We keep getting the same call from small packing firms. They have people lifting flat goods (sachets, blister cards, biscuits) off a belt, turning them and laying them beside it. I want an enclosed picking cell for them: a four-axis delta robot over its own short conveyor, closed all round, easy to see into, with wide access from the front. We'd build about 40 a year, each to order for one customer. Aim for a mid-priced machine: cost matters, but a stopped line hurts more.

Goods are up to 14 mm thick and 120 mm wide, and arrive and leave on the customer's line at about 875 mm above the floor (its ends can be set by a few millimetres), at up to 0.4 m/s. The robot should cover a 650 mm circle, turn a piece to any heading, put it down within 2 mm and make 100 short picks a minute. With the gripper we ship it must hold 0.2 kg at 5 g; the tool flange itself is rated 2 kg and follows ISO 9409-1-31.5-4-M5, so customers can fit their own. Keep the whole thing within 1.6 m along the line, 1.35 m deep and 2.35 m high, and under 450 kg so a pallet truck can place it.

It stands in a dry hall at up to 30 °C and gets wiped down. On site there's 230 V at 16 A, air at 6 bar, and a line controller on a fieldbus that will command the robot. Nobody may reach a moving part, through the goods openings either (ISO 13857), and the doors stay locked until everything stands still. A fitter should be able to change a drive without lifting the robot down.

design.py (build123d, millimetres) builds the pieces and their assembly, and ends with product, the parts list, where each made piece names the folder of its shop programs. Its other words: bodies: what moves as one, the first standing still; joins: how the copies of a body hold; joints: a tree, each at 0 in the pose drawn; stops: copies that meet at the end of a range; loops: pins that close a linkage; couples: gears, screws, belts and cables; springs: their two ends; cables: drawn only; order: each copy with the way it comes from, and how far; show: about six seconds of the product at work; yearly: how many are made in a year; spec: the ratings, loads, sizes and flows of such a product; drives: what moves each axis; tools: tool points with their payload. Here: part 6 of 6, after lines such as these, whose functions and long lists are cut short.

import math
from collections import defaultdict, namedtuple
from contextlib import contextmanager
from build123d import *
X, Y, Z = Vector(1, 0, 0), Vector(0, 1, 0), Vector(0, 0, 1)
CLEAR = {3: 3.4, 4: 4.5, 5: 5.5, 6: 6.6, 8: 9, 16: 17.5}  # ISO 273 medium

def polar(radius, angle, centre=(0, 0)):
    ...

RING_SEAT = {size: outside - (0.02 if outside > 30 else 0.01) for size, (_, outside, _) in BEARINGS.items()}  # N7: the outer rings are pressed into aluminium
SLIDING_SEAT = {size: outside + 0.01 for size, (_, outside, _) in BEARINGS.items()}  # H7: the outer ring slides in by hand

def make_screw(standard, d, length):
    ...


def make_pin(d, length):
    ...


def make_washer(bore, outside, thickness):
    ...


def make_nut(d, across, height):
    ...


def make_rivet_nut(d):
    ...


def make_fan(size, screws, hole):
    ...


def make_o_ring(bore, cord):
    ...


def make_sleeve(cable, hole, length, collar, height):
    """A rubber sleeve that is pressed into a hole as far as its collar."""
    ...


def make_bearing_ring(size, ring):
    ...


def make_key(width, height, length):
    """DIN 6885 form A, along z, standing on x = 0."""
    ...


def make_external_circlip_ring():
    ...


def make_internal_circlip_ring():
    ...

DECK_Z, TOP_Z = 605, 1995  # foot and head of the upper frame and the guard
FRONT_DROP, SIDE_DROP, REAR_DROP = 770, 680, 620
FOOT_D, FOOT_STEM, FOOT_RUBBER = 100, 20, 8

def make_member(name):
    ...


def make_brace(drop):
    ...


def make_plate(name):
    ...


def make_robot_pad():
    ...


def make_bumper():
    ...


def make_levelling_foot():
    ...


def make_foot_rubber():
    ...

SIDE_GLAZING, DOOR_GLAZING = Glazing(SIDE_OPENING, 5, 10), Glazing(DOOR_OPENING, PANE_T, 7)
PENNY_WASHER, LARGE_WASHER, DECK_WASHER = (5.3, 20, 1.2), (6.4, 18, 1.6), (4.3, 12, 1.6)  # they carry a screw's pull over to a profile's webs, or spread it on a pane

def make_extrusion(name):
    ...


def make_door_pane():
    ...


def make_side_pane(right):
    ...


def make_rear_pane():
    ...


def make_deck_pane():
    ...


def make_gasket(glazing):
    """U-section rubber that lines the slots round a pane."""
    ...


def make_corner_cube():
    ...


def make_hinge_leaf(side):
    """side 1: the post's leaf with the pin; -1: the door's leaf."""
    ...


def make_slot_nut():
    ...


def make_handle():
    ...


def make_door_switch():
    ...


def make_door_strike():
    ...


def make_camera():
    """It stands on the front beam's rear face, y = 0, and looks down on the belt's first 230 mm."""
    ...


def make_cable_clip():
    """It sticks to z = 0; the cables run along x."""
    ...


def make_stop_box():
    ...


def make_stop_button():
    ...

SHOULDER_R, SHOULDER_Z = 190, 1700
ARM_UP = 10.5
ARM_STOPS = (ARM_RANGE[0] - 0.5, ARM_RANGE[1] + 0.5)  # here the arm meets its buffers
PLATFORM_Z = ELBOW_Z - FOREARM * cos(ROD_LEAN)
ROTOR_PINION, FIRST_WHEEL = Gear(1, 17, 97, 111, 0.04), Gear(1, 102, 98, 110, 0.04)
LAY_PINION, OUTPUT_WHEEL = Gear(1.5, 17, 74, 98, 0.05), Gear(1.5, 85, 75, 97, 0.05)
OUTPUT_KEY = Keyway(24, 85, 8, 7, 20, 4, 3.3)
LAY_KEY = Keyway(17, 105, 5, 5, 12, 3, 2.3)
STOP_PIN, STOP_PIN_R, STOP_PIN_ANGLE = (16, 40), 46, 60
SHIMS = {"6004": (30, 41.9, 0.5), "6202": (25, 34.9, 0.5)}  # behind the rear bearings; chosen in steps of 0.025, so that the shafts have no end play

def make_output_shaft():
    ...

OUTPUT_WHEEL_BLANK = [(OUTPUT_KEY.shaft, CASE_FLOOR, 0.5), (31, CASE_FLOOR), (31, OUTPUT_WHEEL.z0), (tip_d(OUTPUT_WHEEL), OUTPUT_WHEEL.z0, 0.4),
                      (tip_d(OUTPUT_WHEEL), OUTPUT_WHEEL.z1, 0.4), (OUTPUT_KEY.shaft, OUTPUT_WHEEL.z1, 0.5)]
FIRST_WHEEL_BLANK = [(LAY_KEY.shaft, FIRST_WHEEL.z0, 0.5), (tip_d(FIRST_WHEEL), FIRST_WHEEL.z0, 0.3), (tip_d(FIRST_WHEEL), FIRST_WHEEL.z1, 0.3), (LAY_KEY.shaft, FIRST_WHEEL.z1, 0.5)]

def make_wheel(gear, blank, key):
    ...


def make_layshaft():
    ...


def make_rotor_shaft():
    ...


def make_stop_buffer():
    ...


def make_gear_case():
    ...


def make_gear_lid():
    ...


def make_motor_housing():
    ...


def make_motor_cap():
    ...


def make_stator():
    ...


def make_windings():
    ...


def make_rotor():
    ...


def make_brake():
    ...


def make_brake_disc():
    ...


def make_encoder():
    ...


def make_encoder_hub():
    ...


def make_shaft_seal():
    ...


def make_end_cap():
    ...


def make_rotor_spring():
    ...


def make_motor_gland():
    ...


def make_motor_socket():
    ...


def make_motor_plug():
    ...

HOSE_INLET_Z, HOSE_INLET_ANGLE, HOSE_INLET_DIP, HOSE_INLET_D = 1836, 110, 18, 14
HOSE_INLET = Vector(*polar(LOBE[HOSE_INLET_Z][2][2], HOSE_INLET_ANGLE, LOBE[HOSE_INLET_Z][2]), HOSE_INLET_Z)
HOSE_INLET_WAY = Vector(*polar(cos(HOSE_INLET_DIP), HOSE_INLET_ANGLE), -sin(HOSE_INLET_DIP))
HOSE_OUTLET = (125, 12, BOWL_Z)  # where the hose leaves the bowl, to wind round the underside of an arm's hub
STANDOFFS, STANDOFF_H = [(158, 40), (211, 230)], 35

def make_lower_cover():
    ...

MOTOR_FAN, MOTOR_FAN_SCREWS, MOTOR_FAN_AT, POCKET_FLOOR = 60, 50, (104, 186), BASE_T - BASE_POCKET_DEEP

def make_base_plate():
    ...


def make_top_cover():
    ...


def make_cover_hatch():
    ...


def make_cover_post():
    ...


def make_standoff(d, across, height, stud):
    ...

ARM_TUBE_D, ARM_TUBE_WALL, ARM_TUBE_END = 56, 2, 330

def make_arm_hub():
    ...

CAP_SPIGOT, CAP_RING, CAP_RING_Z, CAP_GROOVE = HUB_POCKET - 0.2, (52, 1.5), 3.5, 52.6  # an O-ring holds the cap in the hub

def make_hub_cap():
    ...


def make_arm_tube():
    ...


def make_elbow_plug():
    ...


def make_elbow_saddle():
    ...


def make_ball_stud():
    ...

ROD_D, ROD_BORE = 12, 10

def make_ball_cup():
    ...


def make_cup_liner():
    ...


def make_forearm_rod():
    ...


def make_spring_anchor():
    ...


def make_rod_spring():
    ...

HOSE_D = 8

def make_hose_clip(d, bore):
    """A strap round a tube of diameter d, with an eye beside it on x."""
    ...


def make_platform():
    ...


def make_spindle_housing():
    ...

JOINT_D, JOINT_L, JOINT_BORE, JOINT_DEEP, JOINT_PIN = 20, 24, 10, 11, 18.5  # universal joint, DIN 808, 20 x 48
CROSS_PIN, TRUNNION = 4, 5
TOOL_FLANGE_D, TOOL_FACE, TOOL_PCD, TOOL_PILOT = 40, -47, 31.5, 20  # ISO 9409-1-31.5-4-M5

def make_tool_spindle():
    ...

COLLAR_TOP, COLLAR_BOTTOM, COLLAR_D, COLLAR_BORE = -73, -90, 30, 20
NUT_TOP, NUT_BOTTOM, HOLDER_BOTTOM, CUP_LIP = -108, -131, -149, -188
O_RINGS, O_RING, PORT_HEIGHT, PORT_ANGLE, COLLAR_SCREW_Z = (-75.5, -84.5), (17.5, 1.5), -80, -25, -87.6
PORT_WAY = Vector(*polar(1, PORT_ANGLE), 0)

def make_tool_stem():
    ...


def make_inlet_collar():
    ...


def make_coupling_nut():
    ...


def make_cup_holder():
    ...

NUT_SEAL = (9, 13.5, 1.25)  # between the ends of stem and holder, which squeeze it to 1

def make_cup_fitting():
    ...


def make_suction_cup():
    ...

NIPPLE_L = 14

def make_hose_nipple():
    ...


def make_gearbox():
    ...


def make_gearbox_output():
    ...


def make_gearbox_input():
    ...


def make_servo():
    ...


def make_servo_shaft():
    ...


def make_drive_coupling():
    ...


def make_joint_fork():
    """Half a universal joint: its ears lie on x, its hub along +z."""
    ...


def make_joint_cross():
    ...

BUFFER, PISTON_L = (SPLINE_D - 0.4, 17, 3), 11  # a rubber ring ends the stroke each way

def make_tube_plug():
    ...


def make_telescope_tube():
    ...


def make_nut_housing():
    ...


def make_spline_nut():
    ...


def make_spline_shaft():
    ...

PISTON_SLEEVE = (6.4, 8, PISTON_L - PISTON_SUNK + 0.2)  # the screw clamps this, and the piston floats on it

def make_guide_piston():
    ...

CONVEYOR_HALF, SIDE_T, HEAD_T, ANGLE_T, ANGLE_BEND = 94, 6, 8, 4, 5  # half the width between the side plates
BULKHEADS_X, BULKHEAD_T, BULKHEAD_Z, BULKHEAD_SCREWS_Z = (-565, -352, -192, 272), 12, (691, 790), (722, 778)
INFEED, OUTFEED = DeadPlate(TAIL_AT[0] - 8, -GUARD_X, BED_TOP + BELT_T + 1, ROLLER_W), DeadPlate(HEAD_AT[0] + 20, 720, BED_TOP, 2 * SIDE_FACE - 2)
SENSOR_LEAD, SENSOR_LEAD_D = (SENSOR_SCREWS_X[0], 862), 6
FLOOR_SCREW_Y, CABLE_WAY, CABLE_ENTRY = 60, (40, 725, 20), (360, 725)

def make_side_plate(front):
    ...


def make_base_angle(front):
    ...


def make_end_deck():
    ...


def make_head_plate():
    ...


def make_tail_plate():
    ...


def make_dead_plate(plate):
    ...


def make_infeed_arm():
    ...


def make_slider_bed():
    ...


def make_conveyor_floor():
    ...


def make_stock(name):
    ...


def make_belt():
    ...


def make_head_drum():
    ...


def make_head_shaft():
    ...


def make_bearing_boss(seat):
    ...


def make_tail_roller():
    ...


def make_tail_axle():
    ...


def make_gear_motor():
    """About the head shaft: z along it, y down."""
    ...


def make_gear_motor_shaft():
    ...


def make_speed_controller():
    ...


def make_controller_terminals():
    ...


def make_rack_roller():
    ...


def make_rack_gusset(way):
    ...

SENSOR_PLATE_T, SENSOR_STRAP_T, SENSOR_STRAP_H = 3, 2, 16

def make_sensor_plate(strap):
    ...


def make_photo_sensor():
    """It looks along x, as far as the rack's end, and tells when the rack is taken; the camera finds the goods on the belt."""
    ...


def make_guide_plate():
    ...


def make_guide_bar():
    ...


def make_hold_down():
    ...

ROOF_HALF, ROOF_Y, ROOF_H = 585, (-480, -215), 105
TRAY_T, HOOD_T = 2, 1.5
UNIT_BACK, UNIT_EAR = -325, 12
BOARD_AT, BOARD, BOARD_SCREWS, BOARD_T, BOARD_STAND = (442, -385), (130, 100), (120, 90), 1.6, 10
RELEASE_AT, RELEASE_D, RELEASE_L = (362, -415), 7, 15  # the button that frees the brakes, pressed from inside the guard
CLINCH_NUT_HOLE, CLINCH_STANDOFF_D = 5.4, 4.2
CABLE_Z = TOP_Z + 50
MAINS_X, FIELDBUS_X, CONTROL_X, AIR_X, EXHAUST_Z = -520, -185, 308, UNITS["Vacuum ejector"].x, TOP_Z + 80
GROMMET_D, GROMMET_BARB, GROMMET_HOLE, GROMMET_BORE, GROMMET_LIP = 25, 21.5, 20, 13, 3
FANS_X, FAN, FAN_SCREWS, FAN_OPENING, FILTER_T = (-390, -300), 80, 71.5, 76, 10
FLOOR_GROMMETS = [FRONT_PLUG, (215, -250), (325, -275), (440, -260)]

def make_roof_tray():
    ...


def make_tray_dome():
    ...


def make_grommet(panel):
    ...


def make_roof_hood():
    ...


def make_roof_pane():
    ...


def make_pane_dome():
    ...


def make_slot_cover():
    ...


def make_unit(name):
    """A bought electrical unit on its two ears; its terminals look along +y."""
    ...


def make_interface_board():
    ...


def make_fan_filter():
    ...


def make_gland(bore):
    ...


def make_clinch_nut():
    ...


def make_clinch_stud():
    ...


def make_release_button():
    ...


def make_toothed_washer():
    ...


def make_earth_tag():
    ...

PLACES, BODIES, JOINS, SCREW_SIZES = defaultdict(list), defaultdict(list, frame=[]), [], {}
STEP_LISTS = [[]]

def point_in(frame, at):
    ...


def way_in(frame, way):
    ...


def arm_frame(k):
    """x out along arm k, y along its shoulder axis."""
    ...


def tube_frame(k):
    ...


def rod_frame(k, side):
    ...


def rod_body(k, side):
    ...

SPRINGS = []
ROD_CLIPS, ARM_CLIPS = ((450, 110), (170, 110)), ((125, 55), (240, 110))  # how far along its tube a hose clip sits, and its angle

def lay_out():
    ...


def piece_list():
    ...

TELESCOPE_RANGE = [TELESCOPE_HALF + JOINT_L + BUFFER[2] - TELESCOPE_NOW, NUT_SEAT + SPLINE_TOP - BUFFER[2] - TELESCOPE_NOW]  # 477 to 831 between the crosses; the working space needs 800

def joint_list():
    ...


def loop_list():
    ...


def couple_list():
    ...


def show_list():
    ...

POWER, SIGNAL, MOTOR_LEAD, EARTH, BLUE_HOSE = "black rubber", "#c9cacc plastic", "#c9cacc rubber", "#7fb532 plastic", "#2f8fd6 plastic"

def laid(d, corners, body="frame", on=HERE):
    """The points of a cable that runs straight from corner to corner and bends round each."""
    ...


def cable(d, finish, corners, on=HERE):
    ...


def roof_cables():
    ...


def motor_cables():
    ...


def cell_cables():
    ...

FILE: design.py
def vacuum_hoses():
    """From the ejector through the front lobe, round the hub of arm 1, and down its forearm to the tool."""
    # Its three lengths meet in straight unions, which aren't drawn
    front, drop, outside = arm_frame(3), FLOOR_GROMMETS[1], HOSE_INLET + HOSE_INLET_WAY * 54
    eye = lambda d, z, angle: (*polar(d / 2 + 1 + HOSE_D / 2, angle), z)
    on_arm = [["arm 1", point_in(tube_frame(1), eye(ARM_TUBE_D, *clip)), way_in(tube_frame(1), Z)] for clip in ARM_CLIPS]
    on_rod = [[rod_body(1, 1), point_in(rod_frame(1, 1), eye(ROD_D, *clip)), way_in(rod_frame(1, 1), -Z)] for clip in ROD_CLIPS]
    union = point_in(front, (93, 200, 1852))
    feed = [(AIR_X + 4, UNIT_BACK, CABLE_Z - 18), (AIR_X + 4, -232, CABLE_Z - 18), (drop[0] + 70, -232, CABLE_Z - 18), (*drop, CABLE_Z - 18), (*drop, 1952),
            *[point_in(front, p) for p in ((outside.X, outside.Y, 1924), outside, HOSE_INLET - HOSE_INLET_WAY * 22, (93, 262, 1852))], union]
    inside = laid(HOSE_D, [union, point_in(front, (93, 120, 1852)), (57, -60, 1830), (*HOSE_OUTLET[:2], 1810), (*HOSE_OUTLET[:2], SHOULDER_Z + 10)])
    hub_loop = [["arm 1", [190, 18, 1648], [1, 0.1, 0]], ["arm 1", [262, 24, 1688], [0.75, 0.05, 0.65]]]
    elbow_loop = [["arm 1", [478, 78, 1765], [0.3, 0.3, -0.9]], [rod_body(1, 1), [535, 88, 1682], [0.95, 0.15, -0.3]], [rod_body(1, 1), [588, 100, 1613], [0, 0, -1]],
                  [rod_body(1, 1), [535, 90, 1556], [-0.95, -0.25, -0.2]], [rod_body(1, 1), [445, 65, 1548], [-0.95, -0.15, -0.2]]]
    tool_loop = [[rod_body(1, 1), [168, 54, 1262], [0.15, -0.1, -1]], ["platform", [203, 36, 1160], [0.15, -0.2, -1]], ["platform", [140, -25, 1062], [-0.9, -0.45, -0.1]],
                 ["tool", [75, -40, 1080], [-0.9, 0.1, 0.45]], ["tool", list(Z * (PLATFORM_Z + PORT_HEIGHT) + PORT_WAY * (COLLAR_D / 2 + NIPPLE_L)), list(-PORT_WAY)]]
    return [cable(HOSE_D, POWER, feed), {"d": HOSE_D, "finish": POWER, "through": [*inside, *hub_loop, *on_arm]},
            {"d": HOSE_D, "finish": BLUE_HOSE, "through": [on_arm[-1], *elbow_loop, *on_rod, *tool_loop]}]


def copies(piece, shape):
    return [place * shape for place in PLACES[piece]]


lay_out()

if __name__ == "__main__":
    assembly = Compound(children=[
        *copies("Leg", make_member("Leg")),  # Leg
        *copies("Low rail", make_member("Low rail")),  # Low rail
        *copies("Low side rail", make_member("Low side rail")),  # Low side rail
        *copies("Front post", make_member("Front post")),  # Front post
        *copies("Rear post", make_member("Rear post")),  # Rear post
        *copies("Front deck rail", make_member("Front deck rail")),  # Front deck rail
        *copies("Rear deck rail", make_member("Rear deck rail")),  # Rear deck rail
        *copies("Side deck rail", make_member("Side deck rail")),  # Side deck rail
        *copies("Front top rail", make_member("Front top rail")),  # Front top rail
        *copies("Rear rail", make_member("Rear rail")),  # Rear rail
        *copies("Left top rail", make_member("Left top rail")),  # Left top rail
        *copies("Right top rail", make_member("Right top rail")),  # Right top rail
        *copies("Front beam", make_member("Front beam")),  # Front beam
        *copies("Rear beam", make_member("Rear beam")),  # Rear beam
        *copies("Bracket arm", make_member("Bracket arm")),  # Bracket arm
        *copies("Front brace", make_brace(FRONT_DROP)),  # Front brace
        *copies("Side brace", make_brace(SIDE_DROP)),  # Side brace
        *copies("Rear brace", make_brace(REAR_DROP)),  # Rear brace
        *copies("Foot plate", make_plate("Foot plate")),  # Foot plate
        *copies("Leg plate", make_plate("Leg plate")),  # Leg plate
        *copies("Front post cap", make_plate("Front post cap")),  # Front post cap
        *copies("Rear post cap", make_plate("Rear post cap")),  # Rear post cap
        *copies("Bracket cap", make_plate("Bracket cap")),  # Bracket cap
        *copies("Stop bracket", make_plate("Stop bracket")),  # Stop bracket
        *copies("Robot pad", make_robot_pad()),  # Robot pad
        *copies("Bumper", make_bumper()),  # Bumper
        *copies("Levelling foot", make_levelling_foot()),  # Levelling foot
        *copies("Foot rubber", make_foot_rubber()),  # Foot rubber
        *copies("Lock nut", make_nut(FOOT_STEM, 30, 10)),  # Lock nut
        *copies("Base plate", make_base_plate()),  # Base plate
        *copies("Gear case", make_gear_case()),  # Gear case
        *copies("Gear lid", make_gear_lid()),  # Gear lid
        *copies("Output shaft", make_output_shaft()),  # Output shaft
        *copies("Output wheel", make_wheel(OUTPUT_WHEEL, OUTPUT_WHEEL_BLANK, OUTPUT_KEY)),  # Output wheel
        *copies("First wheel", make_wheel(FIRST_WHEEL, FIRST_WHEEL_BLANK, LAY_KEY)),  # First wheel
        *copies("Layshaft", make_layshaft()),  # Layshaft
        *copies("Rotor shaft", make_rotor_shaft()),  # Rotor shaft
        *copies("Motor housing", make_motor_housing()),  # Motor housing
        *copies("Motor cap", make_motor_cap()),  # Motor cap
        *copies("Motor stator", make_stator()),  # Motor stator
        *copies("Motor windings", make_windings()),  # Motor windings
        *copies("Motor rotor", make_rotor()),  # Motor rotor
        *copies("Brake", make_brake()),  # Brake
        *copies("Brake disc", make_brake_disc()),  # Brake disc
        *copies("Encoder", make_encoder()),  # Encoder
        *copies("Encoder hub", make_encoder_hub()),  # Encoder hub
        *copies("Shaft seal", make_shaft_seal()),  # Shaft seal
        *copies("End cap", make_end_cap()),  # End cap
        *copies("Output shim", make_washer(*SHIMS["6004"])),  # Output shim
        *copies("Layshaft shim", make_washer(*SHIMS["6202"])),  # Layshaft shim
        *copies("Rotor spring", make_rotor_spring()),  # Rotor spring
        *copies("Bore circlip", make_internal_circlip_ring()),  # Bore circlip
        *copies("Motor fan", make_fan(MOTOR_FAN, MOTOR_FAN_SCREWS, CLEAR[4])),  # Motor fan
        *copies("Motor gland", make_motor_gland()),  # Motor gland
        *copies("Motor socket", make_motor_socket()),  # Motor socket
        *copies("Motor plug", make_motor_plug()),  # Motor plug
        *copies("Key 8x7x20", make_key(8, 7, 20)),  # Key 8x7x20
        *copies("Key 6x6x25", make_key(6, 6, 25)),  # Key 6x6x25
        *copies("Key 5x5x12", make_key(5, 5, 12)),  # Key 5x5x12
        *copies("Key 3x3x10", make_key(3, 3, 10)),  # Key 3x3x10
        *copies("Dowel 4x16", make_pin(4, 16)),  # Dowel 4x16
        *copies("Dowel 5x12", make_pin(5, 12)),  # Dowel 5x12
        *copies("Dowel 5x16", make_pin(5, 16)),  # Dowel 5x16
        *copies("Dowel 6x20", make_pin(6, 20)),  # Dowel 6x20
        *copies("Stop pin", make_pin(*STOP_PIN)),  # Stop pin
        *copies("Stop buffer", make_stop_buffer()),  # Stop buffer
        *copies("Stop plate", make_plate("Stop plate")),  # Stop plate
        *copies("Spring pin 4x20", make_pin(CROSS_PIN, JOINT_D)),  # Spring pin 4x20
        *copies("Cover post", make_cover_post()),  # Cover post
        *copies("Standoff M5x35", make_standoff(5, 8, STANDOFF_H, 8)),  # Standoff M5x35
        *copies("Top cover", make_top_cover()),  # Top cover
        *copies("Cover hatch", make_cover_hatch()),  # Cover hatch
        *copies("Lower cover", make_lower_cover()),  # Lower cover
        *copies("Hose sleeve", make_sleeve(HOSE_D, HOSE_INLET_D, 10, 20, 12)),  # Hose sleeve
        *copies("Gearbox", make_gearbox()),  # Gearbox
        *copies("Gearbox output", make_gearbox_output()),  # Gearbox output
        *copies("Gearbox input", make_gearbox_input()),  # Gearbox input
        *copies("Servo motor", make_servo()),  # Servo motor
        *copies("Servo shaft", make_servo_shaft()),  # Servo shaft
        *copies("Drive coupling", make_drive_coupling()),  # Drive coupling
        *copies("Joint fork", make_joint_fork()),  # Joint fork
        *copies("Joint cross", make_joint_cross()),  # Joint cross
        *copies("Tube plug", make_tube_plug()),  # Tube plug
        *copies("Telescope tube", make_telescope_tube()),  # Telescope tube
        *copies("Nut housing", make_nut_housing()),  # Nut housing
        *copies("Spline nut", make_spline_nut()),  # Spline nut
        *copies("Spline shaft", make_spline_shaft()),  # Spline shaft
        *copies("Guide piston", make_guide_piston()),  # Guide piston
        *copies("Piston sleeve", make_washer(*PISTON_SLEEVE)),  # Piston sleeve
        *copies("Telescope buffer", make_washer(*BUFFER)),  # Telescope buffer
        *copies("Arm hub", make_arm_hub()),  # Arm hub
        *copies("Hub cap", make_hub_cap()),  # Hub cap
        *copies("Cap O-ring", make_o_ring(*CAP_RING)),  # Cap O-ring
        *copies("Arm tube", make_arm_tube()),  # Arm tube
        *copies("Elbow plug", make_elbow_plug()),  # Elbow plug
        *copies("Elbow saddle", make_elbow_saddle()),  # Elbow saddle
        *copies("Ball stud", make_ball_stud()),  # Ball stud
        *copies("Ball cup", make_ball_cup()),  # Ball cup
        *copies("Cup liner", make_cup_liner()),  # Cup liner
        *copies("Forearm rod", make_forearm_rod()),  # Forearm rod
        *copies("Spring anchor", make_spring_anchor()),  # Spring anchor
        *copies("Rod spring", make_rod_spring()),  # Rod spring
        *copies("Rod hose clip", make_hose_clip(ROD_D, HOSE_D + 0.2)),  # Rod hose clip
        *copies("Arm hose clip", make_hose_clip(ARM_TUBE_D, HOSE_D + 0.2)),  # Arm hose clip

        *copies("Platform", make_platform()),  # Platform
        *copies("Spindle housing", make_spindle_housing()),  # Spindle housing
        *copies("Tool spindle", make_tool_spindle()),  # Tool spindle
        *copies("Circlip", make_external_circlip_ring()),  # Circlip
        *copies("Tool stem", make_tool_stem()),  # Tool stem
        *copies("O-ring", make_o_ring(*O_RING)),  # O-ring
        *copies("Inlet collar", make_inlet_collar()),  # Inlet collar
        *copies("Hose nipple", make_hose_nipple()),  # Hose nipple
        *copies("Coupling nut", make_coupling_nut()),  # Coupling nut
        *copies("Flat seal", make_washer(*NUT_SEAL)),  # Flat seal
        *copies("Cup holder", make_cup_holder()),  # Cup holder
        *copies("Cup fitting", make_cup_fitting()),  # Cup fitting
        *copies("Suction cup", make_suction_cup()),  # Suction cup
        *copies("Conveyor pad", make_stock("Conveyor pad")),  # Conveyor pad
        *copies("Front base angle", make_base_angle(True)),  # Front base angle
        *copies("Rear base angle", make_base_angle(False)),  # Rear base angle
        *copies("End deck", make_end_deck()),  # End deck
        *copies("Bulkhead", make_stock("Bulkhead")),  # Bulkhead
        *copies("Cable sleeve", make_sleeve(GROMMET_BORE, CABLE_WAY[2], BULKHEAD_T, GROMMET_D, GROMMET_LIP)),  # Cable sleeve
        *copies("Conveyor floor", make_conveyor_floor()),  # Conveyor floor
        *copies("Controller rail", make_stock("Controller rail")),  # Controller rail
        *copies("Speed controller", make_speed_controller()),  # Speed controller
        *copies("Controller terminals", make_controller_terminals()),  # Controller terminals
        *copies("Front side plate", make_side_plate(True)),  # Front side plate
        *copies("Rear side plate", make_side_plate(False)),  # Rear side plate
        *copies("Bed bar", make_stock("Bed bar")),  # Bed bar
        *copies("Stay bar", make_stock("Stay bar")),  # Stay bar
        *copies("Slider bed", make_slider_bed()),  # Slider bed
        *copies("Tail roller", make_tail_roller()),  # Tail roller
        *copies("Tail axle", make_tail_axle()),  # Tail axle
        *copies("Tail plate", make_tail_plate()),  # Tail plate
        *copies("Infeed plate", make_dead_plate(INFEED)),  # Infeed plate
        *copies("Infeed bar", make_stock("Infeed bar")),  # Infeed bar
        *copies("Infeed arm", make_infeed_arm()),  # Infeed arm
        *copies("Infeed roof", make_stock("Infeed roof")),  # Infeed roof
        *copies("Outfeed plate", make_dead_plate(OUTFEED)),  # Outfeed plate
        *copies("Tunnel cheek", make_stock("Tunnel cheek")),  # Tunnel cheek
        *copies("Tunnel roof", make_stock("Tunnel roof")),  # Tunnel roof
        *copies("Belt", make_belt()),  # Belt
        *copies("Head shaft", make_head_shaft()),  # Head shaft
        *copies("Head drum", make_head_drum()),  # Head drum
        *copies("Head plate", make_head_plate()),  # Head plate
        *copies("Bearing boss", make_bearing_boss(RING_SEAT["6004"])),  # Bearing boss
        *copies("Rear bearing boss", make_bearing_boss(SLIDING_SEAT["6004"])),  # Rear bearing boss
        *copies("Gear motor", make_gear_motor()),  # Gear motor
        *copies("Gear motor shaft", make_gear_motor_shaft()),  # Gear motor shaft
        *copies("Edge strip", make_stock("Edge strip")),  # Edge strip
        *copies("Front edge strip", make_stock("Front edge strip")),  # Front edge strip
        *copies("Guide plate", make_guide_plate()),  # Guide plate
        *copies("Guide bar", make_guide_bar()),  # Guide bar
        *copies("Guide riser", make_stock("Guide riser")),  # Guide riser
        *copies("Hold-down riser", make_stock("Hold-down riser")),  # Hold-down riser
        *copies("Hold-down plate", make_hold_down()),  # Hold-down plate
        *copies("Clamp block", make_stock("Clamp block")),  # Clamp block
        *copies("Sensor plate", make_sensor_plate(False)),  # Sensor plate
        *copies("Sensor strap", make_sensor_plate(True)),  # Sensor strap
        *copies("Lead sleeve", make_sleeve(3, SENSOR_LEAD_D, SIDE_T + SENSOR_PLATE_T, 8, 1.5)),  # Lead sleeve
        *copies("Photo sensor", make_photo_sensor()),  # Photo sensor
        *copies("Rack bar", make_stock("Rack bar")),  # Rack bar
        *copies("Rack roller", make_rack_roller()),  # Rack roller
        *copies("Left gusset", make_rack_gusset(1)),  # Left gusset
        *copies("Right gusset", make_rack_gusset(-1)),  # Right gusset
        *copies("Guard post", make_extrusion("Guard post")),  # Guard post
        *copies("Guard side rail", make_extrusion("Guard side rail")),  # Guard side rail
        *copies("Guard sill", make_extrusion("Guard sill")),  # Guard sill
        *copies("Guard lintel", make_extrusion("Guard lintel")),  # Guard lintel
        *copies("Guard rear rail", make_extrusion("Guard rear rail")),  # Guard rear rail
        *copies("Door rail", make_extrusion("Door rail")),  # Door rail
        *copies("Hinge stile", make_extrusion("Hinge stile")),  # Hinge stile
        *copies("Left handle stile", make_extrusion("Left handle stile")),  # Left handle stile
        *copies("Right handle stile", make_extrusion("Right handle stile")),  # Right handle stile
        *copies("Side pane", make_side_pane(False)),  # Side pane
        *copies("Right side pane", make_side_pane(True)),  # Right side pane
        *copies("Door pane", make_door_pane()),  # Door pane
        *copies("Rear pane", make_rear_pane()),  # Rear pane
        *copies("Deck pane", make_deck_pane()),  # Deck pane
        *copies("Roof pane", make_roof_pane()),  # Roof pane
        *copies("Slot cover", make_slot_cover()),  # Slot cover
        *copies("Pane dome", make_pane_dome()),  # Pane dome
        *copies("Side gasket", make_gasket(SIDE_GLAZING)),  # Side gasket
        *copies("Door gasket", make_gasket(DOOR_GLAZING)),  # Door gasket
        *copies("Corner cube", make_corner_cube()),  # Corner cube
        *copies("Door handle", make_handle()),  # Door handle
        *copies("Hinge packer", make_plate("Hinge packer")),  # Hinge packer
        *copies("Hinge post leaf", make_hinge_leaf(1)),  # Hinge post leaf
        *copies("Hinge door leaf", make_hinge_leaf(-1)),  # Hinge door leaf
        *copies("Rivet nut M4", make_rivet_nut(4)),  # Rivet nut M4
        *copies("Rivet nut M5", make_rivet_nut(5)),  # Rivet nut M5
        *copies("Slot nut", make_slot_nut()),  # Slot nut
        *copies("Penny washer", make_washer(*PENNY_WASHER)),  # Penny washer
        *copies("Large washer", make_washer(*LARGE_WASHER)),  # Large washer
        *copies("Deck washer", make_washer(*DECK_WASHER)),  # Deck washer
        *copies("Cable clip", make_cable_clip()),  # Cable clip
        *copies("Door switch", make_door_switch()),  # Door switch
        *copies("Door strike", make_door_strike()),  # Door strike
        *copies("Stop box", make_stop_box()),  # Stop box
        *copies("Stop button", make_stop_button()),  # Stop button
        *copies("Camera", make_camera()),  # Camera
        *copies("Roof tray", make_roof_tray()),  # Roof tray
        *copies("Tray dome", make_tray_dome()),  # Tray dome
        *copies("Roof hood", make_roof_hood()),  # Roof hood
        *copies("Main breaker", make_unit("Main breaker")),  # Main breaker
        *copies("Safety contactor", make_unit("Safety contactor")),  # Safety contactor
        *copies("Mains terminals", make_unit("Mains terminals")),  # Mains terminals
        *copies("Drive supply", make_unit("Drive supply")),  # Drive supply
        *copies("Network switch", make_unit("Network switch")),  # Network switch
        *copies("Left servo drive", make_unit("Left servo drive")),  # Left servo drive
        *copies("Right servo drive", make_unit("Right servo drive")),  # Right servo drive
        *copies("Control supply", make_unit("Control supply")),  # Control supply
        *copies("Branch breaker", make_unit("Branch breaker")),  # Branch breaker
        *copies("Safety relay", make_unit("Safety relay")),  # Safety relay
        *copies("Conveyor terminals", make_unit("Conveyor terminals")),  # Conveyor terminals
        *copies("Vacuum ejector", make_unit("Vacuum ejector")),  # Vacuum ejector
        *copies("Interface board", make_interface_board()),  # Interface board
        *copies("Clinch standoff", make_washer(3, CLINCH_STANDOFF_D, TRAY_T + BOARD_STAND)),  # Clinch standoff
        *copies("Clinch nut", make_clinch_nut()),  # Clinch nut
        *copies("Clinch stud", make_clinch_stud()),  # Clinch stud
        *copies("Nut M6", make_nut(6, 10, 5.2)),  # Nut M6
        *copies("Nut M4", make_nut(4, 7, 3.2)),  # Nut M4
        *copies("Release button", make_release_button()),  # Release button
        *copies("Button nut", make_nut(RELEASE_D, 10, 1.8)),  # Button nut
        *copies("Fan", make_fan(FAN, FAN_SCREWS, 4)),  # Fan
        *copies("Fan filter", make_fan_filter()),  # Fan filter
        *copies("Conveyor grommet", make_grommet(ANGLE_T)),  # Conveyor grommet
        *copies("Grommet", make_grommet(TRAY_T)),  # Grommet
        *copies("Mains gland", make_gland(10)),  # Mains gland
        *copies("Cable gland", make_gland(6)),  # Cable gland
        *copies("Gland nut", make_nut(20, 26, 6)),  # Gland nut
        *copies("Toothed washer", make_toothed_washer()),  # Toothed washer
        *copies("Earth tag", make_earth_tag()),  # Earth tag
        *copies("Bearing 6205 inner", make_bearing_ring("6205", "inner")),  # Bearing 6205 inner
        *copies("Bearing 6205 outer", make_bearing_ring("6205", "outer")),  # Bearing 6205 outer
        *copies("Bearing 6004 inner", make_bearing_ring("6004", "inner")),  # Bearing 6004 inner
        *copies("Bearing 6004 outer", make_bearing_ring("6004", "outer")),  # Bearing 6004 outer
        *copies("Bearing 6202 inner", make_bearing_ring("6202", "inner")),  # Bearing 6202 inner
        *copies("Bearing 6202 outer", make_bearing_ring("6202", "outer")),  # Bearing 6202 outer
        *copies("Bearing 6002 inner", make_bearing_ring("6002", "inner")),  # Bearing 6002 inner
        *copies("Bearing 6002 outer", make_bearing_ring("6002", "outer")),  # Bearing 6002 outer
        *copies("Bearing 6902 inner", make_bearing_ring("6902", "inner")),  # Bearing 6902 inner
        *copies("Bearing 6902 outer", make_bearing_ring("6902", "outer")),  # Bearing 6902 outer
        *copies("Bearing 6800 inner", make_bearing_ring("6800", "inner")),  # Bearing 6800 inner
        *copies("Bearing 6800 outer", make_bearing_ring("6800", "outer")),  # Bearing 6800 outer
        *copies("Countersunk screw M4x12", make_screw("ISO10642", 4, 12)),  # Countersunk screw M4x12
        *copies("Countersunk screw M4x16", make_screw("ISO10642", 4, 16)),  # Countersunk screw M4x16
        *copies("Set screw M3x4", make_screw("ISO4026", 3, 4)),  # Set screw M3x4
        *copies("Set screw M4x8", make_screw("ISO4026", 4, 8)),  # Set screw M4x8
        *copies("Set screw M5x8", make_screw("ISO4026", 5, 8)),  # Set screw M5x8
        *copies("Set screw M6x6", make_screw("ISO4026", 6, 6)),  # Set screw M6x6
        *copies("Set screw M8x20", make_screw("ISO4026", 8, 20)),  # Set screw M8x20
        *copies("Cap screw M4x12", make_screw("ISO4762", 4, 12)),  # Cap screw M4x12
        *copies("Cap screw M4x20", make_screw("ISO4762", 4, 20)),  # Cap screw M4x20
        *copies("Cap screw M4x30", make_screw("ISO4762", 4, 30)),  # Cap screw M4x30
        *copies("Cap screw M4x50", make_screw("ISO4762", 4, 50)),  # Cap screw M4x50
        *copies("Cap screw M5x12", make_screw("ISO4762", 5, 12)),  # Cap screw M5x12
        *copies("Cap screw M5x16", make_screw("ISO4762", 5, 16)),  # Cap screw M5x16
        *copies("Cap screw M5x20", make_screw("ISO4762", 5, 20)),  # Cap screw M5x20
        *copies("Cap screw M5x25", make_screw("ISO4762", 5, 25)),  # Cap screw M5x25
        *copies("Cap screw M6x12", make_screw("ISO4762", 6, 12)),  # Cap screw M6x12
        *copies("Cap screw M6x25", make_screw("ISO4762", 6, 25)),  # Cap screw M6x25
        *copies("Cap screw M6x30", make_screw("ISO4762", 6, 30)),  # Cap screw M6x30
        *copies("Cap screw M6x40", make_screw("ISO4762", 6, 40)),  # Cap screw M6x40
        *copies("Cap screw M6x80", make_screw("ISO4762", 6, 80)),  # Cap screw M6x80
        *copies("Cap screw M8x35", make_screw("ISO4762", 8, 35)),  # Cap screw M8x35
        *copies("Cap screw M16x70", make_screw("ISO4762", 16, 70)),  # Cap screw M16x70
        *copies("Button screw M3x8", make_screw("ISO7380", 3, 8)),  # Button screw M3x8
        *copies("Button screw M4x8", make_screw("ISO7380", 4, 8)),  # Button screw M4x8
        *copies("Button screw M4x12", make_screw("ISO7380", 4, 12)),  # Button screw M4x12
        *copies("Button screw M4x20", make_screw("ISO7380", 4, 20)),  # Button screw M4x20
        *copies("Button screw M4x25", make_screw("ISO7380", 4, 25)),  # Button screw M4x25
        *copies("Button screw M4x35", make_screw("ISO7380", 4, 35)),  # Button screw M4x35
        *copies("Button screw M5x10", make_screw("ISO7380", 5, 10)),  # Button screw M5x10
        *copies("Button screw M5x12", make_screw("ISO7380", 5, 12)),  # Button screw M5x12
        *copies("Button screw M5x16", make_screw("ISO7380", 5, 16)),  # Button screw M5x16
        *copies("Button screw M5x20", make_screw("ISO7380", 5, 20)),  # Button screw M5x20
        *copies("Button screw M5x35", make_screw("ISO7380", 5, 35)),  # Button screw M5x35
        *copies("Button screw M5x40", make_screw("ISO7380", 5, 40)),  # Button screw M5x40
        *copies("Button screw M6x10", make_screw("ISO7380", 6, 10)),  # Button screw M6x10
        *copies("Button screw M6x16", make_screw("ISO7380", 6, 16)),  # Button screw M6x16
        *copies("Button screw M6x20", make_screw("ISO7380", 6, 20)),  # Button screw M6x20
        *copies("Button screw M6x25", make_screw("ISO7380", 6, 25)),  # Button screw M6x25
        *copies("Button screw M6x40", make_screw("ISO7380", 6, 40)),  # Button screw M6x40
        *copies("Button screw M8x25", make_screw("ISO7380", 8, 25)),  # Button screw M8x25
    ])

product = {
    "name": "Enclosed delta picking cell",
    "yearly": 40,
    "pieces": piece_list(),
    "bodies": dict(BODIES),
    "joins": JOINS,
    "joints": joint_list(),
    "stops": [{"joint": "telescope", "at": TELESCOPE_RANGE[0], "between": ["Telescope buffer-1", "Spline nut-1"]},
              {"joint": "telescope", "at": TELESCOPE_RANGE[1], "between": ["Telescope buffer-2", "Spline nut-1"]},
              *[{"joint": f"shoulder {k}", "at": stop + ARM_UP, "between": [f"Stop pin-{k}", f"Stop plate-{n}"]} for k in (1, 2, 3) for n, stop in enumerate(ARM_STOPS, 2 * k - 1)],
              *[{"joint": door, "at": 0, "between": [f"Door strike-{k}", f"Door switch-{k}"]} for k, door in enumerate(("left door", "right door"), 1)]],
    "loops": loop_list(),
    "couples": couple_list(),
    "springs": SPRINGS,
    "drives": [*[{"joint": f"shoulder {k}", "by": [f"Motor stator-{k}", f"Motor rotor-{k}"], "rated": 68, "peak": 190, "speed": 600, "brake": True} for k in (1, 2, 3)],
               {"joint": "axis 4", "by": ["Servo motor-1", "Servo shaft-1"], "rated": 3, "peak": 9, "speed": 2500},
               {"joint": "belt", "by": ["Gear motor-1", "Gear motor shaft-1"], "rated": 6, "peak": 12, "speed": 720}],
    "tools": [{"on": "Tool spindle-1", "at": [0, 0, PLATFORM_Z + TOOL_FACE], "payload_kg": 2},  # the robot's rating, at its flange
              {"on": "Suction cup-1", "at": [0, 0, PLATFORM_Z + CUP_LIP], "payload_kg": 0.2}],  # what the one cup that is fitted holds at 5 g, with a factor of 2
    # Rails  230 V 16 A: mains cord, gland, terminals, main breaker. From the terminals' earth bar, wires go to both supplies and to a screw of its own in the tray;
    #        a second screw earths the frame, and a wire from it the hood. Each link and motor cable has an earth core,
    #        which in each shoulder motor ends on the housing's earth screw; a wire from the front beam earths the robot's base plate.
    #        320 V DC, 3 kW, set to 2.5 at most, 9 kW peak (the three shoulders take 7.5 at their peak): drive supply, behind the safety contactor; one 3 x 1.5 mm2 link to each servo drive.
    #        24 V 20 A (16 at the peak): control supply, by 2 x 2.5 mm2 to the branch breaker only. Its eight channels (EN 60204-1, 7.2): each box fan and the network switch 1 A, on 0.25 mm2;
    #        each drive's logic, and the safety relay with the locks, 2 A, on 0.5 mm2; interface board, with brakes and valves, 4 A, on 0.5 mm2; conveyor 10 A, on 1.5 mm2.
    #        Conveyor and brakes are fed through the safety relay's contacts.
    #        Air 6 bar: through the roof box's wall to the ejector; its vacuum hose runs to the cup, and its exhaust out of the box.
    # Motors 1 and 3 (4.2 A, 12 A peak; cores of 0.75 mm2), with their encoders and brakes: right servo drive, one 11 mm hybrid cable and keyed 15 A plug each.
    # Motor 2, the same, and the fourth axis's servo (1.6 A, 5 A peak) with its encoder: left servo drive, hybrid cables of 11 and 9 mm. The three motor fans: its 24 V fan output.
    # Brakes (24 V 0.5 A each), suction and blow-off valves: outputs of the interface board, commanded by the drives; the brake lines join the hybrid cables at the drives.
    #        Brakes 1 and 3: commands from the right drive on J2, coil pairs back to it on J3. Brake 2: command and coil pair in one four-core cable between J7 and the left drive.
    # Vacuum switch: fed by the interface board, which passes its signal to the right drive. Release button: feeds and frees all three brakes while it is held.
    # Belt gear motor (24 V 5 A, 10 A peak): speed controller in the conveyor. Its cable ends on the conveyor terminals
    #        the supply cores go to the safety relay and the bus pair to the network switch.
    # Camera, both drives and the line's violet fieldbus cable: network switch. The line's motion controller tracks the goods by the camera and the belt's encoder.
    # Both stop buttons and both door switches: two channels each to the safety relay, which cuts the belt at once, and after its delay takes the torque off both drives,
    #        cuts the brakes' supply and drops the contactor. It unlocks the doors only once the drives have reported standstill.
    # Reset button, door request and the line's stop circuit: yellow control cable to the safety relay. Mains isolator and air filter are in the line's cabinet too.
    # Each shoulder motor's lead runs unbroken through its gland; it is drawn as one cable up to the gland, and as its insulated cores from there on
    # Cables that hold several cores are drawn as one, and end on a unit's terminal face
    "cables": roof_cables() + motor_cables() + cell_cables() + vacuum_hoses(),
    "order": STEP_LISTS[0],
    "show": show_list(),
    "spec": {"size": [1443, 1201, TOP_Z + ROOF_H],  # over the tunnel, the handles and the stop buttons
             "volts": 230, "watts": 3000,
             "grams": 360000},
}
